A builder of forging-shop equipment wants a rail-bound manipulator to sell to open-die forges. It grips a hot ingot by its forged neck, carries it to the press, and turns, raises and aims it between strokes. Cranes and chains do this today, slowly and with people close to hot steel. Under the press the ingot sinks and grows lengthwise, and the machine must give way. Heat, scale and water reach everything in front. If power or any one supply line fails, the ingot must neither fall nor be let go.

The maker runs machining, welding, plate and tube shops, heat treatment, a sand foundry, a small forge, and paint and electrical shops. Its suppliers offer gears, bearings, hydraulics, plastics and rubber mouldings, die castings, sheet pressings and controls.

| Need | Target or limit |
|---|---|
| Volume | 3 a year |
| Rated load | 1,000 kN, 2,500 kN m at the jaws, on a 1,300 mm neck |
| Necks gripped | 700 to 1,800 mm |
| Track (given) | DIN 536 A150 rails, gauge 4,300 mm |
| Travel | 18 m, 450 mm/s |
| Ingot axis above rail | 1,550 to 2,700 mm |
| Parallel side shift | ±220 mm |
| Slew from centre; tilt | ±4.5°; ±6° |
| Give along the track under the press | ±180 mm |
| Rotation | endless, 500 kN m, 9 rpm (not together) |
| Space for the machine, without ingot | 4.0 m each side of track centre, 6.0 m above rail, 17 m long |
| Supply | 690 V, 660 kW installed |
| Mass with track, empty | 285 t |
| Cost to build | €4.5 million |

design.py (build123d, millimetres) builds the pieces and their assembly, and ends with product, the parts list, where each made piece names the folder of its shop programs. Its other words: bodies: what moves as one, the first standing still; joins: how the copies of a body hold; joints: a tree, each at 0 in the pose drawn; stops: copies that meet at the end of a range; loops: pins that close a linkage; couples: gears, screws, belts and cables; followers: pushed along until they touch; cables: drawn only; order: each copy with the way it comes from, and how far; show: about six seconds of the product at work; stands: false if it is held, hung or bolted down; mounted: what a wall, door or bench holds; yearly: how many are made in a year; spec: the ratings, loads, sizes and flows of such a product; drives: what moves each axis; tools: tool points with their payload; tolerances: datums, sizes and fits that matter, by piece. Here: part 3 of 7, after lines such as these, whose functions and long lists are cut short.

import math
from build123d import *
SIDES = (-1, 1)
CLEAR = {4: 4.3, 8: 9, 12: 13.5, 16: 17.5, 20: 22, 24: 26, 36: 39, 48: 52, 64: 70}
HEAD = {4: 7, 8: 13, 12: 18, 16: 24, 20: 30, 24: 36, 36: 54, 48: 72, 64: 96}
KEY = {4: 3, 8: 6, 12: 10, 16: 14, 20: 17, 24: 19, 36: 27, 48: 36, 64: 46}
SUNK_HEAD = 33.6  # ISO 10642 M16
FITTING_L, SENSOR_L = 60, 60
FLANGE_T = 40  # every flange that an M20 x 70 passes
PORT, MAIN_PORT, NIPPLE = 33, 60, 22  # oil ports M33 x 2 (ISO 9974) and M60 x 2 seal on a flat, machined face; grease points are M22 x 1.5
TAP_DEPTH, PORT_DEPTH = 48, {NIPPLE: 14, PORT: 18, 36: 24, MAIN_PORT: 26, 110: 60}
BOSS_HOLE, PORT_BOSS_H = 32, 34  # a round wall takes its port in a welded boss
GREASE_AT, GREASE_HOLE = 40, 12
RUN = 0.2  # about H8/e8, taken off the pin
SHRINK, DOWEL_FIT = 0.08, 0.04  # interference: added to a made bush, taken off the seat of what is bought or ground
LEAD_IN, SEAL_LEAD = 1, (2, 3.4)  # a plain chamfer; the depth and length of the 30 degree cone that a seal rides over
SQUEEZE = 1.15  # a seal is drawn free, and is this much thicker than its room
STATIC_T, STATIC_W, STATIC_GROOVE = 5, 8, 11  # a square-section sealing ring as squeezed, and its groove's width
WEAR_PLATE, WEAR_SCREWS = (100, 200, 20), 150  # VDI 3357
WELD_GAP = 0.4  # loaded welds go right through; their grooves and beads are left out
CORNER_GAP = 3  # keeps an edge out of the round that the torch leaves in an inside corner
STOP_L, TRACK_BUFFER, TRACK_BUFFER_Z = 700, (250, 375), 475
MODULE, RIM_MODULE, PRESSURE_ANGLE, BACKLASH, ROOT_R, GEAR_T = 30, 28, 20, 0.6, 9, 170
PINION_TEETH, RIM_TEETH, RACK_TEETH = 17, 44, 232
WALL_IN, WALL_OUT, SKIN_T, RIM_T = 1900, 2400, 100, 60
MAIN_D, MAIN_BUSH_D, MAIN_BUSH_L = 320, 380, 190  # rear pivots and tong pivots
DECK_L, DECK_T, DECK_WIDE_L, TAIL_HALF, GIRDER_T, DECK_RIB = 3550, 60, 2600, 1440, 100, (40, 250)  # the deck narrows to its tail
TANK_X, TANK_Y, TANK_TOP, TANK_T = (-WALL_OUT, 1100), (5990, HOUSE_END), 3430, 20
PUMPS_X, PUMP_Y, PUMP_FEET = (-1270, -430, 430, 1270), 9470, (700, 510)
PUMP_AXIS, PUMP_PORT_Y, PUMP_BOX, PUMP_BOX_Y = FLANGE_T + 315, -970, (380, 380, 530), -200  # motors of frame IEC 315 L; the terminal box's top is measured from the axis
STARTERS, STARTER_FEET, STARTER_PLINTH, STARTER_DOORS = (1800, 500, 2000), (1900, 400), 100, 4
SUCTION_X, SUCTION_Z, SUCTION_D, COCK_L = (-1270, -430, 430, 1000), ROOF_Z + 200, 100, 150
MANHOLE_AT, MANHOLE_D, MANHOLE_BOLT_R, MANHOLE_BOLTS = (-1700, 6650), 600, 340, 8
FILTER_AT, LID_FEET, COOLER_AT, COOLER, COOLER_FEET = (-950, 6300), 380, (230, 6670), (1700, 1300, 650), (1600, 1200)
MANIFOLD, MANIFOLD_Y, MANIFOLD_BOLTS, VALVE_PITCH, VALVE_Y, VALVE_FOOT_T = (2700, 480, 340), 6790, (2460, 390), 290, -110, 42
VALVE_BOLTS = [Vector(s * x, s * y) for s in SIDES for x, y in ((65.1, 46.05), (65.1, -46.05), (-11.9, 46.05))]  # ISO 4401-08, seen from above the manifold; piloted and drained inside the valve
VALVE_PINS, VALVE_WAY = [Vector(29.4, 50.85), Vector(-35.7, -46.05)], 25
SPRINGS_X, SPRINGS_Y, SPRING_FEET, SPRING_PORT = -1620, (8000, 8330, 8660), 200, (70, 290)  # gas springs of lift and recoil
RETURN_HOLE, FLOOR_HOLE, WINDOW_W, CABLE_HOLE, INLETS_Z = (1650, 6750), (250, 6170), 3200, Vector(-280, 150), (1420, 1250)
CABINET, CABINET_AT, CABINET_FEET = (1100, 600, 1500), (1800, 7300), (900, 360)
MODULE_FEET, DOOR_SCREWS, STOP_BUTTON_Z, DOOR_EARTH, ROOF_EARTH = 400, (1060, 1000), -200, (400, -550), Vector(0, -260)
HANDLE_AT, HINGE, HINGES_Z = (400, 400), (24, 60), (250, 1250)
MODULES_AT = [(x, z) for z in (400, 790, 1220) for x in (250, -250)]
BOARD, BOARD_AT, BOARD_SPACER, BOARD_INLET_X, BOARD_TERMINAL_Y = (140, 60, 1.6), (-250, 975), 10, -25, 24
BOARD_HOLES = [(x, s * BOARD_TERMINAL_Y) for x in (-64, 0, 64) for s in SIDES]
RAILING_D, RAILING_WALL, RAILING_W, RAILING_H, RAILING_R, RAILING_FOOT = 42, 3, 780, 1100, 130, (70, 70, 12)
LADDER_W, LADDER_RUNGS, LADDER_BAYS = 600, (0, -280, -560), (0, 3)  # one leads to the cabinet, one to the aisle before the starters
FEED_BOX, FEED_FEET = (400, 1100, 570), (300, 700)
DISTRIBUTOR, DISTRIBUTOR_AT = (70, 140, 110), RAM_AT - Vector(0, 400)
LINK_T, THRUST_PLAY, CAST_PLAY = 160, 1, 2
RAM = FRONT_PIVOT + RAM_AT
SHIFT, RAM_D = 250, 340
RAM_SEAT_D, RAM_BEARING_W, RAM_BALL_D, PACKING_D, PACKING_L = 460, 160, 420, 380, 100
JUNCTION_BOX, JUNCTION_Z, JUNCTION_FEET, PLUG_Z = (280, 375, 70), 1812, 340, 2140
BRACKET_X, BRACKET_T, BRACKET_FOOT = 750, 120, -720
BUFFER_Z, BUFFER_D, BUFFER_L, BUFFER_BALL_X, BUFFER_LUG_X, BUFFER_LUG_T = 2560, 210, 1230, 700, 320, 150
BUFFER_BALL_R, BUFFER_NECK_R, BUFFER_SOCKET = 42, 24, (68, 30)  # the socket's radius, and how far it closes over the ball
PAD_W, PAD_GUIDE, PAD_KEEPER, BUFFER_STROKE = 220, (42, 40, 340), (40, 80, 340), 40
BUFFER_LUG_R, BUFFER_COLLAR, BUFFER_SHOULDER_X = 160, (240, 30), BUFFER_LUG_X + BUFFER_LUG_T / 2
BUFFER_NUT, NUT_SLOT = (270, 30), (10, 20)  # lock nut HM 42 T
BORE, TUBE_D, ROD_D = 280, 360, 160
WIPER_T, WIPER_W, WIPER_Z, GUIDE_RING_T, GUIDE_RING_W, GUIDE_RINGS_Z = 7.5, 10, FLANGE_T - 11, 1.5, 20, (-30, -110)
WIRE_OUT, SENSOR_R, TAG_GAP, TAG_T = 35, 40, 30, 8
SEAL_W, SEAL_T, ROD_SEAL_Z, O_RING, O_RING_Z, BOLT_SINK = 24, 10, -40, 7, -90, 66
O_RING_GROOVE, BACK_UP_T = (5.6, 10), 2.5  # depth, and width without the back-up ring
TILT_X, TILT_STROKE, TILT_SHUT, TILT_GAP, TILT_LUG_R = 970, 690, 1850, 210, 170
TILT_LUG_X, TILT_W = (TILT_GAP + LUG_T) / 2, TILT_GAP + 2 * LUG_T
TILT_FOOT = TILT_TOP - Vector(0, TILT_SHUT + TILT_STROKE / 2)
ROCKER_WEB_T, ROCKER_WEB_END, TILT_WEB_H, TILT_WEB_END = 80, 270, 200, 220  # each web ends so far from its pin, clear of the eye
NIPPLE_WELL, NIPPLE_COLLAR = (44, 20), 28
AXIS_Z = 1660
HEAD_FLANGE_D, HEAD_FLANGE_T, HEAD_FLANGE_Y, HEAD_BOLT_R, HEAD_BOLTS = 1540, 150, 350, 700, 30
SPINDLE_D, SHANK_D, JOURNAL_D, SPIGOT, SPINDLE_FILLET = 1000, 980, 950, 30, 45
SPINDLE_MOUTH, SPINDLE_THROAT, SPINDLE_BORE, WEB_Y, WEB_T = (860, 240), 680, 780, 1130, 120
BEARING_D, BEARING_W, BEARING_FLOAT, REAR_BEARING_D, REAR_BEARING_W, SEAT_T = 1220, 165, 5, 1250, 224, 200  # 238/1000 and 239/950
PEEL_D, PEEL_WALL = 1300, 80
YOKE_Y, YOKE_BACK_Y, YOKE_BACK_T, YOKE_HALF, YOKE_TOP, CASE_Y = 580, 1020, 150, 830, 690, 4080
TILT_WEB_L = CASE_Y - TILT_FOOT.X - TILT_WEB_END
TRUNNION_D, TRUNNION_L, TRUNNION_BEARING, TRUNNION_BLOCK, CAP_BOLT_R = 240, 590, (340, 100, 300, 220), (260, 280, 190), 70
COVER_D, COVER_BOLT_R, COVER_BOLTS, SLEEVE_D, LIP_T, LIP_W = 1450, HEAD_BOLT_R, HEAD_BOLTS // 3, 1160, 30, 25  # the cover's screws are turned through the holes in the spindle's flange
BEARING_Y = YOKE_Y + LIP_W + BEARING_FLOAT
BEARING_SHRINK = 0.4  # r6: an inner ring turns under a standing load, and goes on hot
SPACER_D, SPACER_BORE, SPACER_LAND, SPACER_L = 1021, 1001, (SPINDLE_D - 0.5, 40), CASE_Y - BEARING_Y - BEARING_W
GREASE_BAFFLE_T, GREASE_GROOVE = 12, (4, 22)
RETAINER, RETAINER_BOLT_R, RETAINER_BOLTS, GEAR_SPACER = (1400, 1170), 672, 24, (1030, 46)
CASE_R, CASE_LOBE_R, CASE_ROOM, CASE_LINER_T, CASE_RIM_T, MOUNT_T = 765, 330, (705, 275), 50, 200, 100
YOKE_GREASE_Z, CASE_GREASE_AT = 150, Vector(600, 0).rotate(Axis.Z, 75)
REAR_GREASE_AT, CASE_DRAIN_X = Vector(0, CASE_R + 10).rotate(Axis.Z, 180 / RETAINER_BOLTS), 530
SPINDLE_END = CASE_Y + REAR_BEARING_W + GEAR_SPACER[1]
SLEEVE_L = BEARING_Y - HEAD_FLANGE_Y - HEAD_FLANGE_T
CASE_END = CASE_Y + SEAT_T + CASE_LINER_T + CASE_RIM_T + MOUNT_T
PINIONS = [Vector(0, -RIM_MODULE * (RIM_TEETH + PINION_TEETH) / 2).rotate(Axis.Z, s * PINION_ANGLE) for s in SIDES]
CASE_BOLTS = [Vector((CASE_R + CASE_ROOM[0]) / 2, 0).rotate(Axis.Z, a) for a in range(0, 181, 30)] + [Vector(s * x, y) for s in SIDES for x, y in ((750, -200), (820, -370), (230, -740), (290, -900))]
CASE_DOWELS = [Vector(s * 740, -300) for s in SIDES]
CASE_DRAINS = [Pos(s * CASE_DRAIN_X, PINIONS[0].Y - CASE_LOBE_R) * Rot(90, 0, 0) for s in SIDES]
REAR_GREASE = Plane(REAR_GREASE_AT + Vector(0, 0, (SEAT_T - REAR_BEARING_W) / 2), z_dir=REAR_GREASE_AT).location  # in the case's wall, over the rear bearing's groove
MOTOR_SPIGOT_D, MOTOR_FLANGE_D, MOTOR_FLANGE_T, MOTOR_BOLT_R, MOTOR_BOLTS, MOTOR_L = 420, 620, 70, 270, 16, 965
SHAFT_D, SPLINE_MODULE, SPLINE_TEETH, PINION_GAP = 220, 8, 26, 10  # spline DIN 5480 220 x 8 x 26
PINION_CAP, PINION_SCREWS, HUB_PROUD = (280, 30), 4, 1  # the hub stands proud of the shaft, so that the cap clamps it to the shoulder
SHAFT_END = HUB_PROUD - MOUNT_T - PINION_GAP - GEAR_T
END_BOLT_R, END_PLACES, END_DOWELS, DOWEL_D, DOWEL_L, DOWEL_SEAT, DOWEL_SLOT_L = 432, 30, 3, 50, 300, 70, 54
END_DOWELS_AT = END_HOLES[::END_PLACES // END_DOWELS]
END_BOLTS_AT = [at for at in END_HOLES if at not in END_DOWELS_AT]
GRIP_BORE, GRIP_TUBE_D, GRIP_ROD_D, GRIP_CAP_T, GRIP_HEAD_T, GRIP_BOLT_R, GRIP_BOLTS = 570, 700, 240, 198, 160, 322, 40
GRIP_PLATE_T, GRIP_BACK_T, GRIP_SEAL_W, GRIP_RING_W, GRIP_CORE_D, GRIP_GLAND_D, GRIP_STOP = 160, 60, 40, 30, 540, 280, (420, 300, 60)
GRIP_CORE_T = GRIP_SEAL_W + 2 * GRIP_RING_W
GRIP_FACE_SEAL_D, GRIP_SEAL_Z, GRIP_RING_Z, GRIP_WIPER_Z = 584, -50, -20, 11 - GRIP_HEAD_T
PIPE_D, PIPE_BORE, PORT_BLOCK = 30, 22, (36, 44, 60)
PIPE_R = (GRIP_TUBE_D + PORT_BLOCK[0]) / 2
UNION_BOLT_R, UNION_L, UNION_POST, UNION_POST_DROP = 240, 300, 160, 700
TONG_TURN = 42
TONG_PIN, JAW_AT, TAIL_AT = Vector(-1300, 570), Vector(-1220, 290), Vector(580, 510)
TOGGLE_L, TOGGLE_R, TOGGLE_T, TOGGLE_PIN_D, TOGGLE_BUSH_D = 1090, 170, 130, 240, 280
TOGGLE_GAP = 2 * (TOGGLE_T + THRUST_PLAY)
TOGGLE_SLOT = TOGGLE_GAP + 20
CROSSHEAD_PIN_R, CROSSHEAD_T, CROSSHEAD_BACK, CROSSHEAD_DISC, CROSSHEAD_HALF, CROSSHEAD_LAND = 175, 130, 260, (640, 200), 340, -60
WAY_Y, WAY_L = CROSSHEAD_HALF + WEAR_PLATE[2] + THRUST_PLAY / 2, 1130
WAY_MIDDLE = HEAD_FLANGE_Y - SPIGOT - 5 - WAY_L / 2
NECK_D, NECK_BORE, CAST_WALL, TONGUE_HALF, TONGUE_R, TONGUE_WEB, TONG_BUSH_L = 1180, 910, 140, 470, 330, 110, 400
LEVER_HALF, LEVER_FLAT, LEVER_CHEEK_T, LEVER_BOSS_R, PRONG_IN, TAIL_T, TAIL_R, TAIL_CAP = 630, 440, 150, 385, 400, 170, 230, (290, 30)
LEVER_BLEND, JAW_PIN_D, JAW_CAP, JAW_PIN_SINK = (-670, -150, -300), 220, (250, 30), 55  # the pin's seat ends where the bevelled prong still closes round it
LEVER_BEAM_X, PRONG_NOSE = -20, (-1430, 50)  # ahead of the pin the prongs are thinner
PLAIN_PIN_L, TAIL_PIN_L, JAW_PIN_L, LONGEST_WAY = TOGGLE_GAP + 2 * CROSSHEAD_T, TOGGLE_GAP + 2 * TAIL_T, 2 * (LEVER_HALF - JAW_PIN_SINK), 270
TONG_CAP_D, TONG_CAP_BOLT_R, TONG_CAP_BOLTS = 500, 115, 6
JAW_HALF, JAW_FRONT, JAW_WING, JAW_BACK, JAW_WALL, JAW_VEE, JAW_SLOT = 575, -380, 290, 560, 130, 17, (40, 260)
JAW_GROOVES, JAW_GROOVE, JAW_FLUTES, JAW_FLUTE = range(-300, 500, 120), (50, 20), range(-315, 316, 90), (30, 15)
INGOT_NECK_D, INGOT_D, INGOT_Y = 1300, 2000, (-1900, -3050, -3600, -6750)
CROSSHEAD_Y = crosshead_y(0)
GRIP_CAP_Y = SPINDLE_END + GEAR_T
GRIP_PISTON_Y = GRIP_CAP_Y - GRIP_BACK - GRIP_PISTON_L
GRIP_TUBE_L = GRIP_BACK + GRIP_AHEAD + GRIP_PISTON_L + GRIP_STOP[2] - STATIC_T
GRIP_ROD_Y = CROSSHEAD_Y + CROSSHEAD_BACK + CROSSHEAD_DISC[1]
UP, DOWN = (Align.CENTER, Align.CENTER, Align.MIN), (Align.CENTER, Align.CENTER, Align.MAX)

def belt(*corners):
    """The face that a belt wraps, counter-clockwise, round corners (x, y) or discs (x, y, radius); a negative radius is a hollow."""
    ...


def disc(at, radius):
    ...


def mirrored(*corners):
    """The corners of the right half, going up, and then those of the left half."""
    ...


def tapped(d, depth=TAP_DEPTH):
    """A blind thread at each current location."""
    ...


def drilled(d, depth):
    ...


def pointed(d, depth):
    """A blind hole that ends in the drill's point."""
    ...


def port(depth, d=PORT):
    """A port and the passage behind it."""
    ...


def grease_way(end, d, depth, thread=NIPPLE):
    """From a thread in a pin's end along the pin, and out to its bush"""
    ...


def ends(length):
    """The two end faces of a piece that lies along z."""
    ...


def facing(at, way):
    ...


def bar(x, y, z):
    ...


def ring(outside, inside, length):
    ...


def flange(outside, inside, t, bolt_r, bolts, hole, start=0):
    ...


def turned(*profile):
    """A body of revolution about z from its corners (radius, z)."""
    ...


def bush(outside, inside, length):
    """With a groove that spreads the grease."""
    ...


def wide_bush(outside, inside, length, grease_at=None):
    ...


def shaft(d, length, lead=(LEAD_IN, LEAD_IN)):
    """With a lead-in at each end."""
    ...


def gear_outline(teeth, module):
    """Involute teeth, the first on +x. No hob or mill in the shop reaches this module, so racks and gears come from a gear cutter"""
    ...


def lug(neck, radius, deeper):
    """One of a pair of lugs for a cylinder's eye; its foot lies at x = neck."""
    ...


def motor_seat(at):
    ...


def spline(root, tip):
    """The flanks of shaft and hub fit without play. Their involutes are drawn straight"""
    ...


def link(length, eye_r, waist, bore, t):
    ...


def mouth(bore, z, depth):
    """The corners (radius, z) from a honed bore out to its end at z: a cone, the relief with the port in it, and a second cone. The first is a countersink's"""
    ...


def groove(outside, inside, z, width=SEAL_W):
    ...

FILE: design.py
def make_trunnion_cap():
    with BuildPart() as p:
        Cylinder(140, FLANGE_T, align=UP)
        chamfer(p.edges().sort_by(Axis.Z)[-1], 3)
        with PolarLocations(CAP_BOLT_R, 2):
            Hole(CLEAR[20] / 2)
    return p.part


def make_buffer_lug():
    foot = AXIS_Z + YOKE_TOP - BUFFER_Z
    back = YOKE_BACK_Y - RAM.X - CORNER_GAP
    with BuildPart() as p:
        extrude(belt((0, 0, BUFFER_LUG_R), (-200, foot + 40), (-300, foot), (back, foot), (back, foot + 40), (240, foot + 40)), BUFFER_LUG_T / 2, both=True)
        Hole((BUFFER_D - SHRINK) / 2)
        with Locations(facing((0, BUFFER_LUG_R, 0), (0, 1, 0))):
            drilled(20, BUFFER_LUG_R - BUFFER_D / 2 + 5)  # a screw keeps the case from turning
    return p.part


def make_bearing_cover():
    """It keeps the lip seal in the bearing's own seat."""
    return flange(COVER_D, SLEEVE_D + 10, FLANGE_T, COVER_BOLT_R, COVER_BOLTS, CLEAR[20])


def case_outline():
    return belt((0, 0, CASE_R), *[disc(at, CASE_LOBE_R) for at in PINIONS])


def make_case_wall():
    """Its low ears take the tilt lugs, and leave the tilt cylinders room to lean and the recoil cylinders room to pass"""
    ear, level = TILT_X + TILT_W / 2 + 20, TILT_FOOT.Y - AXIS_Z
    with BuildPart() as p:
        extrude(belt(*mirrored((ear, PINIONS[0].Y - CASE_LOBE_R - 15), (ear, level + TILT_LUG_R - 10), (ear - 40, level + TILT_LUG_R + 30), (990, level + TILT_LUG_R + 140, -100), (0, 0, CASE_R + 10))), SEAT_T / 2, both=True)
        Hole((REAR_BEARING_D - SHRINK) / 2)
        with PolarLocations(RETAINER_BOLT_R, RETAINER_BOLTS):
            Hole(CLEAR[20] / 2)
        with Locations(REAR_GREASE):
            port(REAR_GREASE_AT.length - REAR_BEARING_D / 2 + 5, NIPPLE)
    return p.part


def make_bearing_shim():
    """Ground to suit, so that the retainer just clamps the rear bearing"""
    return flange(RETAINER[0], REAR_BEARING_D + 2, REAR_BEARING_W - SEAT_T, RETAINER_BOLT_R, RETAINER_BOLTS, CLEAR[20])


def make_bearing_retainer():
    return flange(*RETAINER, FLANGE_T, RETAINER_BOLT_R, RETAINER_BOLTS, 20)


def case_frame(t):
    with BuildPart() as p:
        with BuildSketch():
            add(case_outline())
            Circle(CASE_ROOM[0], mode=Mode.SUBTRACT)
            with Locations(*PINIONS):
                Circle(CASE_ROOM[1], mode=Mode.SUBTRACT)
        extrude(amount=t / 2, both=True)
    return p.part


def make_case_liner():
    return case_frame(CASE_LINER_T)


def make_case_rim():
    with BuildPart() as p:
        add(case_frame(CASE_RIM_T))
        with Locations(*[facing(at + Vector(0, 0, -CASE_RIM_T / 2), (0, 0, -1)) for at in CASE_BOLTS]):
            tapped(24)
        with Locations(*CASE_DOWELS):
            Hole((DOWEL_D - DOWEL_FIT) / 2)
        with Locations(*CASE_DRAINS):
            port(CASE_LOBE_R - CASE_ROOM[1] + 10)  # spent grease is let out here
    return p.part


def make_case_cover():
    with BuildPart() as p:
        extrude(case_outline(), MOUNT_T / 2, both=True)
        Hole(JOURNAL_D / 2 + LIP_T)
        for at in PINIONS:
            motor_seat(at)
        with Locations(*CASE_BOLTS):
            Hole(CLEAR[24] / 2)
        with Locations(*CASE_DOWELS):
            Hole(DOWEL_D / 2)
        with Locations(facing(CASE_GREASE_AT + Vector(0, 0, -MOUNT_T / 2), (0, 0, -1))):
            port(MOUNT_T + 5, NIPPLE)
    return p.part


def make_union_post():
    with BuildPart() as p:
        Cylinder(40, UNION_POST, align=DOWN)
        tapped(20)
    return p.part


def make_tilt_lug():
    return lug(CASE_Y - TILT_FOOT.X, TILT_LUG_R, 50)


def make_tilt_web():
    """It braces a pair of tilt lugs against the side load of the leaning cylinder"""
    return bar(TILT_GAP, TILT_WEB_H, TILT_WEB_L)


def make_spindle():
    """One piece with its flange, hardened and tempered; z runs forward from the flange's face. The shop has no forge of this size, so it is cast"""
    z = lambda y: HEAD_FLANGE_Y - y
    seat, journal, end, web = (SPINDLE_D + BEARING_SHRINK) / 2, (JOURNAL_D + BEARING_SHRINK) / 2, z(SPINDLE_END), z(WEB_Y)
    relief, land = z(BEARING_Y + BEARING_W + 15), z(CASE_Y - SPACER_LAND[1])
    outside = [(SPINDLE_D / 2 - 5, SPIGOT), (SPINDLE_D / 2, SPIGOT - 5), (SPINDLE_D / 2, 0), (HEAD_FLANGE_D / 2, 0), (HEAD_FLANGE_D / 2, -HEAD_FLANGE_T), (seat, -HEAD_FLANGE_T), (seat, relief),
               (SHANK_D / 2, relief - 40), (SHANK_D / 2, land + 40), (SPACER_LAND[0] / 2, land), (SPACER_LAND[0] / 2, z(CASE_Y)), (journal, z(CASE_Y)), (journal, end + 15), (journal - 5, end)]
    inside = [(SPINDLE_BORE / 2, end), (SPINDLE_BORE / 2, web - WEB_T), (GRIP_GLAND_D / 2, web - WEB_T), (GRIP_GLAND_D / 2, web), (SPINDLE_THROAT / 2, web),
              (SPINDLE_THROAT / 2, SPIGOT - SPINDLE_MOUTH[1]), (SPINDLE_MOUTH[0] / 2, SPIGOT)]
    corners = [Vector(r, 0, height) for r, height in (outside[5], inside[1], inside[4])]
    with BuildPart() as p:
        with BuildSketch(Plane.XZ) as section:
            Polygon(*outside, *inside, align=None)
            fillet([v for v in section.vertices() if Vector(v.X, 0, v.Y) in corners], SPINDLE_FILLET)
        revolve(axis=Axis.Z)
        with PolarLocations(HEAD_BOLT_R, HEAD_BOLTS):
            drilled(64, HEAD_FLANGE_T)
        with Locations(Pos(0, 0, end) * Rot(180, 0, 0)):
            with Locations(*END_BOLTS_AT):
                tapped(36, 82)
            with Locations(*END_DOWELS_AT):
                pointed(DOWEL_D - DOWEL_FIT, DOWEL_SEAT)
    return p.part


def make_seal_sleeve():
    """It bridges the spindle's fillet"""
    r, half, clear = (SPINDLE_D + BEARING_SHRINK + RUN) / 2, SLEEVE_L / 2, SPINDLE_FILLET + 5
    return turned((r, -half), (SLEEVE_D / 2, -half), (SLEEVE_D / 2, half), (r + clear, half), (r, half - clear))


def make_bearing_spacer():
    """Ground to suit: through it the end bolts clamp the front bearing's inner ring to the seal sleeve"""
    return ring(SPACER_D, SPACER_BORE, SPACER_L)


def make_grease_baffle():
    """It keeps the rear bearing's grease out of the peel's tube"""
    return ring(PEEL_D - 2 * PEEL_WALL - WELD_GAP, SPACER_D + 7, GREASE_BAFFLE_T)


def make_gear_spacer():
    """Ground to suit, so that the gear rim clamps the rear bearing's inner ring"""
    return ring(GEAR_SPACER[0], JOURNAL_D + 3, GEAR_SPACER[1])


def make_gear_rim():
    """Three radial slots centre it on the dowels and drive them, whatever their distances scatter"""
    with BuildPart() as p:
        extrude(gear_outline(RIM_TEETH, RIM_MODULE), GEAR_T / 2, both=True)
        Hole(SPINDLE_BORE / 2)
        with Locations(*END_BOLTS_AT):
            Hole(CLEAR[36] / 2)
        with BuildSketch(), PolarLocations(END_BOLT_R, END_DOWELS):
            SlotOverall(DOWEL_SLOT_L, DOWEL_D)
        extrude(amount=GEAR_T / 2, both=True, mode=Mode.SUBTRACT)
    return p.part


def make_guide_bush():
    return bush(GRIP_GLAND_D, GRIP_ROD_D, WEB_T)


def make_grip_cap():
    with BuildPart() as p:
        add(ring(JOURNAL_D, HEAD[64] + 8, GRIP_CAP_T))
        with Locations(*END_BOLTS_AT):
            Hole(CLEAR[36] / 2)
        with Locations(*END_DOWELS_AT):
            Hole(DOWEL_D / 2)  # reamed right through, in line with the spindle's
        with Locations((PIPE_R, 0)):
            Hole(PIPE_BORE / 2)  # oil to the rod's side
        with Locations((0, 0, GRIP_CAP_T / 2)), PolarLocations(UNION_BOLT_R, 4, 45):
            tapped(20)
    return p.part


def make_grip_tube():
    with BuildPart() as p:
        add(turned((GRIP_BORE / 2, 0), *[(r, -z) for r, z in mouth(GRIP_BORE, GRIP_TUBE_L, PORT_BLOCK[2])], (GRIP_TUBE_D / 2, -GRIP_TUBE_L), (GRIP_TUBE_D / 2, 0)))
        with Locations(facing((GRIP_TUBE_D / 2, 0, PORT_BLOCK[2] / 2 - GRIP_TUBE_L), (1, 0, 0))):
            drilled(PIPE_BORE, (GRIP_TUBE_D - GRIP_BORE) / 2 + 5)
        with Locations(Plane((0, 0, -GRIP_TUBE_L), x_dir=(1, 0, 0), z_dir=(0, 0, -1))), PolarLocations(GRIP_BOLT_R, GRIP_BOLTS, 180 / GRIP_BOLTS):
            tapped(24, 42)
    return p.part


def make_transfer_pipe():
    return ring(PIPE_D, PIPE_BORE, GRIP_TUBE_L - PORT_BLOCK[2])


def make_port_block():
    with BuildPart() as p:
        Box(*PORT_BLOCK)
        for way, reach in ((Vector(-1, 0, 0), PORT_BLOCK[0] / 2), (Vector(0, 0, 1), PORT_BLOCK[2] / 2)):
            with Locations(facing(way * reach, way)):
                pointed(PIPE_BORE, reach + 5)
    return p.part


def make_grip_head():
    return flange(GRIP_TUBE_D, GRIP_GLAND_D, GRIP_HEAD_T, GRIP_BOLT_R, GRIP_BOLTS, CLEAR[24], 180 / GRIP_BOLTS)


def make_grip_shim():
    """Between tube and head it leaves the room for a face seal"""
    return flange(GRIP_TUBE_D, GRIP_FACE_SEAL_D + 2 * STATIC_W, STATIC_T, GRIP_BOLT_R, GRIP_BOLTS, CLEAR[24], 180 / GRIP_BOLTS)


def make_grip_stop():
    return ring(*GRIP_STOP)


def make_grip_gland():
    with BuildPart() as p:
        Cylinder((GRIP_GLAND_D + SHRINK) / 2, GRIP_HEAD_T, align=DOWN)
        Cylinder(GRIP_GLAND_D / 2 + 8, 20, align=UP)
        Hole(GRIP_ROD_D / 2)
        groove(GRIP_ROD_D + 2 * SEAL_T, GRIP_ROD_D, GRIP_SEAL_Z)
        groove(GRIP_ROD_D + 2 * WIPER_T, GRIP_ROD_D, GRIP_WIPER_Z, WIPER_W)
        groove(GRIP_GLAND_D + 1, GRIP_GLAND_D - 2 * STATIC_T, GRIP_RING_Z, STATIC_GROOVE)
    return p.part


def make_grip_piston_plate():
    return ring(GRIP_BORE - 2, 65, GRIP_PLATE_T)


def make_grip_piston_back():
    return ring(GRIP_BORE - 2, 65, GRIP_BACK_T)


def make_grip_piston_core():
    return ring(GRIP_CORE_D, 64 + 2 * SEAL_T, GRIP_CORE_T)


def make_grip_rod():
    length = GRIP_PISTON_Y - GRIP_ROD_Y
    with BuildPart() as p:
        add(shaft(GRIP_ROD_D - RUN, length, SEAL_LEAD))
        with Locations(*ends(length)):
            tapped(64, 110)
    return p.part


# ---- Tongs: x runs rearward, y out along the levers' plane, z along their pins

def make_crosshead_disc():
    return ring(CROSSHEAD_DISC[0], CLEAR[64], CROSSHEAD_DISC[1])

def make_crosshead_cheek():
    edge = [(CROSSHEAD_LAND + s * WEAR_PLATE[1] / 2, CROSSHEAD_HALF) for s in SIDES] + [(CROSSHEAD_BACK, 170)]
    with BuildPart() as p:
        extrude(belt(*[(x, -y) for x, y in edge], *reversed(edge)), CROSSHEAD_T / 2, both=True)
        with GridLocations(0, 2 * CROSSHEAD_PIN_R, 1, 2):
            Hole((TOGGLE_PIN_D - RUN - SHRINK) / 2)
        with Locations(*[facing((CROSSHEAD_LAND + t * WEAR_SCREWS / 2, s * CROSSHEAD_HALF, 0), (0, s, 0)) for s in SIDES for t in SIDES]):
            tapped(12, 22)
    return p.part


def plain_pin(d, length, way, threaded=1):
    """With two threads in an end, for a puller or a cap."""
    with BuildPart() as p:
        Cylinder((d - RUN) / 2, length)
        chamfer(p.edges().filter_by(GeomType.CIRCLE), 3)
        with Locations(*ends(length)[:threaded]), PolarLocations(CAP_BOLT_R, 2, 90):
            tapped(20)
        grease_way(ends(length)[0], d, way)
    return p.part


def make_plain_pin():
    return plain_pin(TOGGLE_PIN_D, PLAIN_PIN_L, PLAIN_PIN_L / 2)


def make_jaw_pin():
    """It runs through the jaw and both prongs, so that it does not twist them"""
    with BuildPart() as p:
        add(shaft(JAW_PIN_D - RUN, JAW_PIN_L))
        for end in ends(JAW_PIN_L):
            with Locations(end), PolarLocations(CAP_BOLT_R, 2, 90):
                tapped(20)
            grease_way(end, JAW_PIN_D, (JAW_PIN_L + JAW_WALL) / 2 - PRONG_IN)
    return p.part


def make_toggle_link():
    """Two stand side by side on the same bushes"""
    return link(TOGGLE_L, TOGGLE_R, 250, TOGGLE_BUSH_D, TOGGLE_T)


def make_toggle_bush():
    return bush(TOGGLE_BUSH_D, TOGGLE_PIN_D, 2 * TOGGLE_T)


def make_tail_pin():
    return plain_pin(TOGGLE_PIN_D, TAIL_PIN_L, LONGEST_WAY, 2)


def pin_cap(d, t):
    with BuildPart() as p:
        add(flange(d, 0, t, CAP_BOLT_R, 2, CLEAR[20], 90))
        with Locations((GREASE_AT, 0)):
            Hole(20)
    return p.part


def make_tail_cap():
    return pin_cap(*TAIL_CAP)


def make_jaw_cap():
    return pin_cap(*JAW_CAP)


def make_tong_bush():
    return wide_bush(MAIN_BUSH_D, MAIN_D, TONG_BUSH_L)


def make_tong_head():
    face, foot, end, inner = HEAD_FLANGE_Y - HEAD_FLANGE_T, -240, -900, TONGUE_HALF - CAST_WALL
    bosses = [(TONG_PIN.X, s * TONG_PIN.Y) for s in SIDES]

    def neck(d, flat, back):
        """A round neck that two ramps flatten to the width of the tongue."""
        with BuildPart() as n:
            with BuildSketch(Plane.YZ.offset(end)):
                Circle(d / 2)
            extrude(amount=back - end)
            extrude(Plane.XZ * belt((end, -flat), (foot, -flat), (100, -d / 2 - 5), (back, -d / 2 - 5), (back, d / 2 + 5), (100, d / 2 + 5), (foot, flat), (end, flat)), d, both=True, mode=Mode.INTERSECT)
        return n.part

    with BuildPart() as p:
        add(neck(NECK_D, TONGUE_HALF, face))
        with BuildSketch(Plane.YZ.offset(face)):
            Circle(HEAD_FLANGE_D / 2)
        extrude(amount=HEAD_FLANGE_T)
        chamfer(p.edges().filter_by(GeomType.CIRCLE).filter_by(lambda e: abs(e.radius - NECK_D / 2) < 1 and abs(e.center().X - face) < 1), 25)
        tongue = belt((*bosses[1], TONGUE_R), (*bosses[0], TONGUE_R), (-420, -340), (-420, 340))
        for z in (-TONGUE_HALF, inner):
            extrude(tongue.moved(Pos(0, 0, z)), CAST_WALL)
        with Locations(*bosses):
            Cylinder(TONGUE_R - 10, 2 * inner)
        with Locations((TONG_PIN.X - TONGUE_R + 10 + TONGUE_WEB / 2, 0)):
            Box(TONGUE_WEB, 2 * TONG_PIN.Y - 150, 2 * inner)
        add(neck(NECK_BORE, inner, HEAD_FLANGE_Y - SPIGOT - 5), mode=Mode.SUBTRACT)
        with BuildSketch(Plane.YZ.offset(WAY_MIDDLE)), GridLocations(2 * WAY_Y + 130, TOGGLE_SLOT + CROSSHEAD_T, 2, 2):
            Rectangle(130, CROSSHEAD_T)  # four ground ways take the crosshead's side load
        extrude(amount=WAY_L / 2, both=True)
        with Locations(Plane.YZ.offset(HEAD_FLANGE_Y)):
            drilled(SPINDLE_D + 2 * RUN, SPIGOT + 5)  # ground seat for the spindle's spigot
        with BuildSketch(Plane.XZ), Locations((-390, 0)):
            RectangleRounded(1100, TOGGLE_SLOT, 40)  # the toggle links swing in these slots
        extrude(amount=NECK_D / 2 + 10, both=True, mode=Mode.SUBTRACT)
        with Locations(*bosses):
            Hole(MAIN_BUSH_D / 2)
        with Locations(*[facing((CROSSHEAD_Y, s * CROSSHEAD_PIN_R, 0), (0, 0, 1)) for s in SIDES]):
            drilled(TOGGLE_PIN_D + 10, NECK_D)  # the crosshead's pins go in here
        with Locations(Plane.YZ.offset(HEAD_FLANGE_Y)), PolarLocations(HEAD_BOLT_R, HEAD_BOLTS, TONG_TURN):
            drilled(CLEAR[64], HEAD_FLANGE_T)
    return p.part


def make_tong_lever():
    """A channel that straddles the head: two cheeks, a back with bevelled edges, two solid prongs for the jaw, and a hollow beam with two lugs for the link."""
    inside = [(-1500, 160), (-1220, 130), (-600, 200), (375, 0)]
    back = [(350, 560), (170, 850), (-120, 690), (-620, 680), (-850, 660), (-1550, 400)]
    bevel = [(320, 560), (170, 750), (-40, 550), (-600, 540), (-850, 535), (-1560, 300)]
    ceiling = [(LEVER_BEAM_X, 460), (190, 535, 50), (150, 690), (-100, 560), (-850, 530), (-1000, 480)]
    cheek = LEVER_HALF - LEVER_CHEEK_T
    with BuildPart() as p:
        sections = [belt(*inside, *edge).moved(Pos(0, 0, z)).outer_wire() for edge, z in ((bevel, -LEVER_HALF), (back, -LEVER_FLAT), (back, LEVER_FLAT), (bevel, LEVER_HALF))]
        add(Solid.make_loft(sections, ruled=True))
        extrude(belt(inside[1], LEVER_BLEND, (0, 0, LEVER_BOSS_R)), LEVER_HALF, both=True)
        extrude(belt((-520, -500), (500, -500), (500, 400), (260, 400), (0, 0, TONGUE_R + 30)), cheek, both=True, mode=Mode.SUBTRACT)  # room for the head
        for z in (-TAIL_PIN_L / 2, TOGGLE_GAP / 2):
            extrude(belt(disc(TAIL_AT, TAIL_R), (190, 820), (260, 400)).moved(Pos(0, 0, z)), TAIL_T)
        extrude(belt((-1700, -500), (LEVER_BEAM_X, -500), *ceiling, (-1000, 900), (-1700, 900)), PRONG_IN, both=True, mode=Mode.SUBTRACT)  # room for the jaw
        extrude(belt((-1010, 280), (-500, 280), (-420, 200), (LEVER_BEAM_X, 200), *ceiling), cheek, both=True, mode=Mode.SUBTRACT)  # behind its prong each cheek is a web with a flange
        extrude(belt((-1700, 0), (PRONG_NOSE[0], 0), (PRONG_NOSE[0], 900), (-1700, 900)), PRONG_IN + PRONG_NOSE[1], both=True, mode=Mode.SUBTRACT)
        Hole(MAIN_D / 2)
        with Locations(*[facing((0, 0, s * LEVER_HALF), (0, 0, s)) for s in SIDES]):
            drilled(TONG_CAP_D + 20, FLANGE_T)
        with Locations(*[facing((-100, 420, s * LEVER_HALF), (0, 0, s)) for s in SIDES]):
            drilled(70, LEVER_CHEEK_T)  # lifting holes
        with Locations(JAW_AT):
            Hole(JAW_PIN_D / 2)
            with Locations(*ends(2 * LEVER_HALF)):
                drilled(JAW_CAP[0] + 10, JAW_PIN_SINK)
        with Locations(TAIL_AT):
            Hole(TOGGLE_PIN_D / 2)
    return p.part


def make_tong_pin():
    length = 2 * (LEVER_HALF - FLANGE_T)
    with BuildPart() as p:
        add(shaft(MAIN_D - RUN, length))
        for end in ends(length):
            with Locations(end), PolarLocations(TONG_CAP_BOLT_R, TONG_CAP_BOLTS):
                tapped(20)
            grease_way(end, MAIN_D, LONGEST_WAY)
    return p.part


def make_tong_cap():
    return flange(TONG_CAP_D, 120, FLANGE_T, TONG_CAP_BOLT_R, TONG_CAP_BOLTS, CLEAR[20])


def make_jaw():
    slope = math.tan(math.radians(JAW_VEE))
    root = INGOT_NECK_D / 2 / math.cos(math.radians(JAW_VEE)) - TONG_PIN.Y - JAW_AT.Y
    vee = lambda lift, half: [(root + lift - half * slope, -half), (root + lift - half * slope - 400, 0), (root + lift - half * slope, half), (root + lift, 0)]
    lug_half = PRONG_IN - CAST_PLAY
    with BuildPart() as p:
        extrude(belt((JAW_FRONT, -400), (JAW_WING, -400), (JAW_WING, -260), (-10, -166), (-235, -209), (JAW_FRONT, -190)), JAW_HALF, both=True)  # the wings rock under the prongs
        extrude(belt((JAW_FRONT, -310), (JAW_BACK, -310), (JAW_BACK, -130), (290, 45), (180, 100), (90, 190), (JAW_FRONT, 160)), lug_half, both=True)
        extrude(Plane.YZ * belt(*reversed(vee(0, JAW_HALF + 200))), JAW_BACK, both=True, mode=Mode.SUBTRACT)
        for x in JAW_GROOVES:  # grooves and flutes leave teeth that bite into the hot steel both ways
            extrude(Plane.YZ.offset(x) * belt(*reversed(vee(JAW_GROOVE[1], JAW_HALF + 200))), JAW_GROOVE[0], dir=(1, 0, 0), mode=Mode.SUBTRACT)
        with BuildSketch(Plane.YZ):
            add(belt(*reversed(vee(JAW_FLUTE[1], JAW_HALF + 200))))
            with Locations(*[(0, z) for z in JAW_FLUTES]):
                flutes = Rectangle(1000, JAW_FLUTE[0], mode=Mode.PRIVATE)
            add(flutes, mode=Mode.INTERSECT)
        extrude(amount=JAW_BACK, both=True, mode=Mode.SUBTRACT)
        with BuildSketch(Plane.XZ.offset(-200)), Locations((30, 0)):
            SlotOverall(*reversed(JAW_SLOT), rotation=90)
        extrude(amount=100, mode=Mode.SUBTRACT)
        hollow, room = lug_half - JAW_WALL, JAW_PIN_D / 2 + 5
        pocket = belt((room, -hollow), (room, hollow), (root + 95 - hollow * slope, hollow), (-room, 100), (-room, -100), (root + 95 - hollow * slope, -hollow))
        extrude(Plane.YZ.offset(JAW_FRONT + 100) * pocket.fillet_2d(30, pocket.vertices()), JAW_BACK - JAW_FRONT, dir=(1, 0, 0), mode=Mode.SUBTRACT)  # cored out from behind
        with Locations(*[facing((0, 0, s * lug_half), (0, 0, s)) for s in SIDES]):
            drilled(JAW_PIN_D, JAW_WALL + 30)
    return p.part


def make_ingot():
    """The work: a round ingot with a forged neck."""
    neck, body = INGOT_NECK_D / 2 - RUN, INGOT_D / 2
    start, shoulder, full, end = (INGOT_Y[0] - y for y in INGOT_Y)
    return turned((0, start), (neck, start), (neck, shoulder), (body - 170, shoulder + 120), (body - 50, shoulder + 340), (body, full), (body, end - 100), (body - 100, end), (0, end))


# ---- Bought parts

def make_screw(d, length):
    with BuildPart() as p:
        Cylinder(HEAD[d] / 2, d, align=UP)
        chamfer(p.edges().sort_by(Axis.Z)[-1], d / 12)
        Cylinder(d / 2, length, align=DOWN)
        with BuildSketch(Plane.XY.offset(d)):
            RegularPolygon(KEY[d] / 2, 6, major_radius=False)
        extrude(amount=-0.55 * d, mode=Mode.SUBTRACT)
    return p.part


def make_sunk_screw(d, length):
    with BuildPart() as p:
        add(turned((0, -length), (d / 2, -length), (d / 2, (d - SUNK_HEAD) / 2), (SUNK_HEAD / 2, 0), (0, 0)))
        with BuildSketch():
            RegularPolygon(KEY[12] / 2, 6, major_radius=False)
        extrude(amount=-5, mode=Mode.SUBTRACT)
    return p.part


def roller_bearing(d, outside, width):
    """Outer ring, and inner ring with its rollers."""
    low, high, half = d / 2 + 0.4 * (outside - d) / 2, d / 2 + 0.7 * (outside - d) / 2, width / 2
    race = lambda gap: [(low + gap, -half), (low + gap, -0.7 * half - gap), (high + gap, -0.7 * half - gap), (high + gap, 0.7 * half + gap), (low + gap, 0.7 * half + gap), (low + gap, half)]
    return turned((outside / 2, -half), (outside / 2, half), *reversed(race(0.5))), turned((d / 2, half), (d / 2, -half), *race(0))


def spherical_roller_bearing(d, outside, width):
    """Its rollers and cage stand back from the faces of both rings; a groove and three holes in the outer ring lead the grease to them."""
    rings = []
    for part in roller_bearing(d, outside, width):
        with BuildPart() as p:
            add(part)
            for s in SIDES:
                groove(outside - 50, d + 70, s * width / 2, 12)
            if not rings:
                groove(outside, outside - 2 * GREASE_GROOVE[0], 0, GREASE_GROOVE[1])
                with PolarLocations(outside / 2, 3, 30), Locations(Rot(0, 90, 0)):
                    drilled(GREASE_HOLE, (outside - d) / 4)
        rings.append(p.part)
    return rings


def ram_bearing():
    """A bronze bush whose ball-shaped back turns in a steel seat, as the ram bends."""
    with BuildPart() as outer:
        Cylinder((RAM_SEAT_D + SHRINK) / 2, RAM_BEARING_W)
        Sphere(RAM_BALL_D / 2 + 0.25, mode=Mode.SUBTRACT)
    with BuildPart() as inner:
        Sphere(RAM_BALL_D / 2)
        Cylinder(RAM_BALL_D, RAM_BEARING_W - 10, mode=Mode.INTERSECT)
        Hole(RAM_D / 2)
    return outer.part, inner.part


def spherical_bearing(d, outside, width, ball, length):
    with BuildPart() as outer:
        Cylinder(outside / 2, width)
        Sphere(ball / 2 + 0.25, mode=Mode.SUBTRACT)
    with BuildPart() as inner:
        Sphere(ball / 2)
        Cylinder(d / 2 + 10, length)
        Cylinder(ball, length, mode=Mode.INTERSECT)
        Hole(d / 2)
    return outer.part, inner.part


def make_rod_seal(rod, room=SEAL_T, width=SEAL_W):
    return ring(rod + 2 * SQUEEZE * room, rod, width)


def make_piston_seal(bore, room=SEAL_T, width=SEAL_W):
    return ring(bore, bore - 2 * SQUEEZE * room, width)


def make_guide_ring(bore, t=GUIDE_RING_T, width=GUIDE_RING_W):
    return ring(bore - RUN / 2, bore - 2 * t, width)


def make_spigot_seal():
    """It is stretched 2% on to the rod."""
    return ring(ROD_D + 2 * STATIC_T, 156.5, 7)


def make_face_seal(inside):
    return ring(inside + 2 * STATIC_W, inside, SQUEEZE * STATIC_T)


def make_o_ring(bore):
    with BuildPart() as p:
        Torus((bore + O_RING) / 2 - O_RING_GROOVE[0], O_RING / 2)
    return p.part


def make_back_up_ring(bore):
    """It closes the gap behind the O-ring as the tube swells."""
    return ring(bore, bore - 2 * O_RING_GROOVE[0], BACK_UP_T)


def make_gear_motor():
    """Flange, three planetary stages, disc brake, piston motor and encoder."""
    with BuildPart() as p:
        add(turned((0, -MOUNT_T), (MOTOR_SPIGOT_D / 2 - RUN, -MOUNT_T), (MOTOR_SPIGOT_D / 2 - RUN, 0), (MOTOR_FLANGE_D / 2, 0), (MOTOR_FLANGE_D / 2, MOTOR_FLANGE_T), (235, MOTOR_FLANGE_T), (235, 300),
                   (195, 330), (195, 470), (160, 490), (160, 560), (175, 560), (175, 660), (130, 660), (130, 900), (50, 900), (50, MOTOR_L), (0, MOTOR_L)))
        with Locations((0, 0, 850)):
            Box(260, 300, 100)
        with PolarLocations(MOTOR_BOLT_R, MOTOR_BOLTS):
            Hole(CLEAR[36] / 2)
        add(motor_journal(0.5), mode=Mode.SUBTRACT)
    return p.part


def motor_journal(play):
    return turned((0, -MOUNT_T - PINION_GAP), (140 + play, -MOUNT_T - PINION_GAP), (140 + play, 100 - play), (190 + play, 100 - play), (190 + play, 200 + play), (0, 200 + play))


def make_motor_shaft():
    with BuildPart() as p:
        add(motor_journal(0))
        with BuildSketch(Plane.XY.offset(SHAFT_END)):
            add(spline(SHAFT_D - 2.2 * SPLINE_MODULE, SHAFT_D - 0.2 * SPLINE_MODULE))
        extrude(amount=GEAR_T - HUB_PROUD)
        with Locations(Pos(0, 0, SHAFT_END) * Rot(180, 0, 0)), PolarLocations(CAP_BOLT_R, PINION_SCREWS):
            tapped(20)
    return p.part


def union_core(play):
    return turned((0, FLANGE_T), (100 + play, FLANGE_T), (100 + play, 130 - play), (120 + play, 130 - play), (120 + play, 170 + play), (100 + play, 170 + play), (100 + play, 220 + play), (0, 220 + play))


def make_union_rotor():
    with BuildPart() as p:
        with Locations((0, 0, FLANGE_T / 2)):
            add(flange(2 * PIPE_R + 40, 0, FLANGE_T, UNION_BOLT_R, 4, CLEAR[20], 45))
        add(union_core(0))
    return p.part


def make_union_stator():
    start = CASE_END + UNION_POST - GRIP_CAP_Y - GRIP_CAP_T
    with BuildPart() as p:
        add(turned((0, start), (150, start), (150, UNION_L - 60), (50, UNION_L - 60), (50, UNION_L), (0, UNION_L)))
        extrude(belt((0, 0, 150), (0, UNION_POST_DROP, 45)).moved(Pos(0, 0, start)), FLANGE_T)
        with Locations((0, UNION_POST_DROP)):
            Hole(CLEAR[20] / 2)
        add(union_core(0.5), mode=Mode.SUBTRACT)
    return p.part


def buffer_core(play, stroke):
    """The rod with its preloaded stack of ring springs."""
    r, collar, end = 50 + play, 200 + stroke, BUFFER_L / 2 + 5
    return turned((0, -end), (r, -end), (r, -collar), (r + 30, -collar), (r + 30, collar), (r, collar), (r, end), (0, end))


def make_buffer_case():
    with BuildPart() as p:
        Cylinder(BUFFER_D / 2, BUFFER_L)
        chamfer(p.edges().filter_by(GeomType.CIRCLE), 25)
        with Locations((0, 0, -BUFFER_SHOULDER_X)):
            Cylinder(BUFFER_COLLAR[0] / 2, BUFFER_COLLAR[1], align=DOWN)
        add(buffer_core(0.5, BUFFER_STROKE), mode=Mode.SUBTRACT)
    return p.part


def make_buffer_nut():
    """It takes the buffer's thrust one way, and the case's collar the other"""
    with BuildPart() as p:
        add(ring(BUFFER_NUT[0], BUFFER_D, BUFFER_NUT[1]))
        with PolarLocations(BUFFER_NUT[0] / 2, 4, 45):
            Box(2 * NUT_SLOT[0], NUT_SLOT[1], BUFFER_NUT[1], mode=Mode.SUBTRACT)
    return p.part


def make_buffer_rod():
    with BuildPart() as p:
        add(buffer_core(0, 0))
        Cylinder(BUFFER_NECK_R, 2 * BUFFER_BALL_X - 40)
        with Locations((0, 0, -BUFFER_BALL_X), (0, 0, BUFFER_BALL_X - 15)):
            Sphere(BUFFER_BALL_R)
    return p.part


def make_buffer_pad():
    face = BUFFER_BALL_X - BRACKET_X + 0.5
    with BuildPart() as p:
        with Locations((0, 0, face)):
            Box(PAD_W, 150, PAD_GUIDE[0] - THRUST_PLAY, align=UP)
            Cylinder(BUFFER_SOCKET[0], BUFFER_SOCKET[1] - face, align=UP)
        Sphere(BUFFER_BALL_R + 0.25, mode=Mode.SUBTRACT)
    return p.part


def make_fitting(d):
    with BuildPart() as p:
        Cylinder(d / 2, PORT_DEPTH[d], align=DOWN)
        with BuildSketch():
            RegularPolygon(d / 2 + 6.5, 6, major_radius=False)
        extrude(amount=22)
        Cylinder(d / 2 + 5, FITTING_L, align=UP)
        Hole(d / 2 - 6)
    return p.part


def make_port_boss():
    spigot, floor = (BOSS_HOLE - WELD_GAP) / 2, PORT_BOSS_H - PORT_DEPTH[PORT] - 4
    return turned((11, -10), (spigot, -10), (spigot, 0), (28, 0), (28, PORT_BOSS_H), (PORT / 2, PORT_BOSS_H), (PORT / 2, floor), (11, floor))


def make_port_unit(radius, length, probe=0):
    """A plug or a sensor that screws into an oil port."""
    deep = PORT_DEPTH[PORT]
    stem = [(0, -probe), (5, -probe), (5, -deep)] if probe else [(0, -deep)]
    return turned(*stem, (PORT / 2, -deep), (PORT / 2, 0), (radius, 0), (radius, length), (0, length))


def make_track_buffer():
    r, length = TRACK_BUFFER[0] / 2, TRACK_BUFFER[1]
    return turned((0, -36), (12, -36), (12, 0), (r, 0), (r, length - 20), (r - 20, length), (0, length))


def make_wear_plate():
    with BuildPart() as p:
        Box(*WEAR_PLATE, align=UP)
        with Locations((0, 0, WEAR_PLATE[2])), GridLocations(0, WEAR_SCREWS, 1, 2):
            CounterBoreHole(CLEAR[12] / 2, 10, 13)
    return p.part


def make_suction_cock():
    with BuildPart() as p:
        add(turned((40, -TANK_T), (SUCTION_D / 2, -TANK_T), (SUCTION_D / 2, 0), (75, 0), (75, COCK_L - 30), (SUCTION_D / 2, COCK_L - 30), (SUCTION_D / 2, COCK_L), (40, COCK_L)))
        with Locations((0, -85, COCK_L / 2)):
            Box(22, 40, 22)
    return p.part


def make_grommet(hole, wall):
    """Its insert, which grips and seals each cable, is left out"""
    r = hole / 2
    return turned((r - 4, -wall), (r, -wall), (r, 0), (r + 12, 0), (r + 12, 12), (r - 4, 12))


def make_grease_nipple():
    return turned((0, -24), (18, -24), (18, 0), (26, 0), (26, 14), (14, 14), (14, 36), (0, 36))


def make_grease_point():
    r, deep = NIPPLE / 2, PORT_DEPTH[NIPPLE]
    return turned((0, -deep), (r, -deep), (r, 0), (NIPPLE_COLLAR / 2, 0), (NIPPLE_COLLAR / 2, 8), (6, 8), (6, 14), (r, 14), (r, 19), (0, 19))


def make_grease_distributor():
    with BuildPart() as p:
        Box(*DISTRIBUTOR, align=UP)
        fillet(p.edges().filter_by(Axis.Z), 8)
        Cylinder(10, 24, align=DOWN)
    return p.part


def make_gallery_plug():
    with BuildPart() as p:
        Cylinder(55 - RUN, PORT_DEPTH[110], align=DOWN)
        Cylinder(62, 20, align=UP)
        with BuildSketch(Plane.XY.offset(20)):
            RegularPolygon(KEY[64] / 2, 6, major_radius=False)
        extrude(amount=-35, mode=Mode.SUBTRACT)
    return p.part


def make_grease_pump():
    with BuildPart() as p:
        foot_plate(LID_FEET, LID_FEET)
        Box(260, 260, 220, align=UP)
        Cylinder(130, 650, align=UP)
    return p.part


def make_grease_plug():
    return turned((0, -24), (18, -24), (18, 0), (42, 0), (42, 14), (16, 14), (16, 30), (0, 30))


def make_stroke_sensor():
    """A drum whose wire leaves along the rod"""
    return turned((0, -24), (10, -24), (10, 0), (18, 0), (18, 10), (SENSOR_R, 10), (SENSOR_R, SENSOR_L), (0, SENSOR_L))


def make_lamp():
    return turned((0, -RIM_T), (32, -RIM_T), (32, 0), (60, 0), (60, 30), (48, 30), (40, 42), (0, 48))


def make_junction_box():
    with BuildPart() as p:
        Box(*JUNCTION_BOX, align=UP)
        fillet(p.edges().filter_by(Axis.Z), 10)
        with Locations((0, 0, JUNCTION_BOX[2])), GridLocations(0, JUNCTION_FEET, 1, 2):
            CounterBoreHole(CLEAR[8] / 2, 8, JUNCTION_BOX[2] - 8)
    return p.part


def make_feed_box():
    with BuildPart() as p:
        Box(*FEED_BOX, align=UP)
        with Locations((0, 0, FEED_BOX[2])), GridLocations(*FEED_FEET, 2, 2):
            CounterBoreHole(CLEAR[20] / 2, 24, FEED_BOX[2] - FLANGE_T)
    return p.part


def foot_plate(width, depth):
    """The foot of a bought unit, with holes for four M20."""
    Box(width + 70, depth + 70, FLANGE_T, align=UP)
    with GridLocations(width, depth, 2, 2):
        Hole(CLEAR[20] / 2)


def make_pump_set():
    """Pump, bell housing, and motor with its fan cowl and terminal box"""
    with BuildPart() as p:
        foot_plate(*PUMP_FEET)
        Box(500, 560, 150, align=UP)
        with Locations(facing((0, 0, PUMP_AXIS), (0, 1, 0))):
            add(turned((0, -1170), (130, -1170), (130, -770), (170, -770), (270, -520), (330, -520), (330, -470), (300, -470), (300, 400), (310, 400), (310, 620), (270, 660), (0, 660)))
        with Locations((0, PUMP_BOX_Y, PUMP_AXIS)):
            Box(*PUMP_BOX, align=UP)
    return p.part


def make_pump_starters():
    """A cabinet on a plinth, with a door, a handle and a filter fan for each starter"""
    (width, depth, height), door = STARTERS, STARTERS[0] / STARTER_DOORS
    with BuildPart() as p:
        foot_plate(*STARTER_FEET)
        Box(*STARTERS, align=UP)
        with Locations(Plane((0, -depth / 2, (height + STARTER_PLINTH) / 2), x_dir=(1, 0, 0), z_dir=(0, -1, 0))), GridLocations(door, 0, STARTER_DOORS, 1):
            Box(door - 10, height - STARTER_PLINTH - 10, 20, align=UP)
            with Locations((door / 2 - 50, 0)):
                Box(30, 160, 45, align=UP)
            with Locations((0, -650)):
                Box(290, 290, 30, align=UP)
    return p.part


def make_accumulator():
    with BuildPart() as p:
        add(turned((0, -PORT_DEPTH[MAIN_PORT]), (MAIN_PORT / 2, -PORT_DEPTH[MAIN_PORT]), (MAIN_PORT / 2, 0), (50, 0), (50, 120), (110, 120), (110, 1400), (25, 1400), (25, 1470), (0, 1470)))
        fillet(p.edges().filter_by(GeomType.CIRCLE).filter_by(lambda e: e.radius > 100), 55)
    return p.part


def make_gas_spring():
    with BuildPart() as p:
        add(turned((0, 340), (50, 340), (50, 400), (115, 400), (115, 2140), (25, 2140), (25, 2210), (0, 2210)))
        fillet(p.edges().filter_by(GeomType.CIRCLE).filter_by(lambda e: e.radius > 100), 55)
        Box(2 * SPRING_PORT[0], 2 * SPRING_PORT[0], 340, align=UP)
        foot_plate(SPRING_FEET, SPRING_FEET)
    return p.part


def make_servo_valve():
    with BuildPart() as p:
        Box(190, 118, 120, align=UP)
        with Locations((0, 0, 65)):
            Box(260, 66, 80)
        Box(110, 66, 260, align=UP)
        with Locations(*[at + Vector(0, 0, 120) for at in VALVE_BOLTS]):
            CounterBoreHole(CLEAR[12] / 2, 10, 120 - VALVE_FOOT_T)
        with Locations(*VALVE_PINS):
            Cylinder(3, 6, align=DOWN)
    return p.part


def make_return_filter():
    with BuildPart() as p:
        foot_plate(LID_FEET, LID_FEET)
        add(turned((0, -600), (110, -600), (110, 20), (160, 20), (160, 230), (60, 270), (0, 270)))
    return p.part


def make_oil_cooler():
    """It lies on four legs, with its fan on top"""
    with BuildPart() as p:
        with GridLocations(*COOLER_FEET, 2, 2):
            Box(100, 100, FLANGE_T, align=UP)
            Hole(CLEAR[20] / 2)
        with GridLocations(COOLER_FEET[0] - 120, COOLER_FEET[1], 2, 2):
            Box(60, 100, 250, align=UP)
        with Locations((0, 0, 250)):
            Box(COOLER_FEET[0] - 60, COOLER[1], 200, align=UP)
            Cylinder(560, 330, align=UP)
            Cylinder(160, COOLER[2] - 250, align=UP)
    return p.part


def make_manhole_cover():
    return flange(2 * MANHOLE_BOLT_R + 70, 0, FLANGE_T, MANHOLE_BOLT_R, MANHOLE_BOLTS, CLEAR[20])


def make_ladder():
    """It stands in the plane of the deck's edge; y = 0 is the deck"""
    with BuildPart() as p:
        with Locations(*[(s * LADDER_W / 2, LADDER_RUNGS[-1] - 50) for s in SIDES]):
            Box(60, RAILING_H + 50 - LADDER_RUNGS[-1], FLANGE_T, align=(Align.CENTER, Align.MIN, Align.MIN))
        with Locations(*[(0, y - 15) for y in LADDER_RUNGS]):
            Box(LADDER_W, 30, FLANGE_T, align=UP)
        with Locations(*[(s * LADDER_W / 2, -DECK_T / 2) for s in SIDES]):
            Hole(CLEAR[20] / 2)
    return p.part


def knuckle(align, leaf):
    """Half of a lift-off hinge."""
    Cylinder(HINGE[0] / 2, HINGE[1], align=align)
    Box(HINGE[0] / 2 + 3, HINGE[0] / 2, HINGE[1], align=(Align.MAX, leaf, align[2]))


def make_cabinet():
    """Open to +y; its floor is a plinth, and its back a mounting plate with threads."""
    width, depth, height = CABINET
    with BuildPart() as p:
        Box(*CABINET, align=UP)
        with Locations((0, 0, FLANGE_T)):
            Box(width - 10, depth - 40, height - FLANGE_T - 5, align=UP, mode=Mode.SUBTRACT)
        with Locations(Plane((0, depth / 2, height / 2), x_dir=(1, 0, 0), z_dir=(0, 1, 0))):
            Box(width - 2 * FLANGE_T, height - 2 * FLANGE_T, 20, align=DOWN, mode=Mode.SUBTRACT)
            with GridLocations(*DOOR_SCREWS, 2, 2):
                drilled(8, 20)
        with Locations((0, 0, FLANGE_T)):
            with GridLocations(*CABINET_FEET, 2, 2):
                drilled(CLEAR[20], FLANGE_T)
            with Locations(CABLE_HOLE):
                drilled(150, FLANGE_T)
        with Locations(*[facing((-width / 2, CABLE_HOLE.Y, z), (-1, 0, 0)) for z in INLETS_Z]):
            drilled(100, 10)
        with Locations(*[facing((x + s * MODULE_FEET / 2, 20 - depth / 2, z), (0, 1, 0)) for x, z in MODULES_AT for s in SIDES]):
            drilled(8, 16)
        with Locations(*[facing((BOARD_AT[0] + x, 20 - depth / 2, BOARD_AT[1] + z), (0, 1, 0)) for x, z in BOARD_HOLES]):
            drilled(4, 12)
        with Locations(*[(width / 2 + HINGE[0] / 2 + 1, depth / 2, z) for z in HINGES_Z]):
            knuckle(DOWN, Align.MAX)
    return p.part


def make_cabinet_door():
    with BuildPart() as p:
        Box(CABINET[0], CABINET[2], 20, align=UP)
        with Locations((CABINET[0] / 2 - 80, 0, 20)):
            Box(30, 160, 25, align=UP)
        with Locations((0, STOP_BUTTON_Z), (-HANDLE_AT[0], HANDLE_AT[1] - CABINET[2] / 2)):
            Hole(11)
        with Locations(*[Plane((-1 - (CABINET[0] + HINGE[0]) / 2, z - CABINET[2] / 2), x_dir=(-1, 0, 0), z_dir=(0, 1, 0)) for z in HINGES_Z]):
            knuckle(UP, Align.MIN)
        with Locations(facing(DOOR_EARTH, (0, 0, -1))):
            drilled(8, 16)
        with GridLocations(*DOOR_SCREWS, 2, 2):
            Hole(CLEAR[8] / 2)
    return p.part
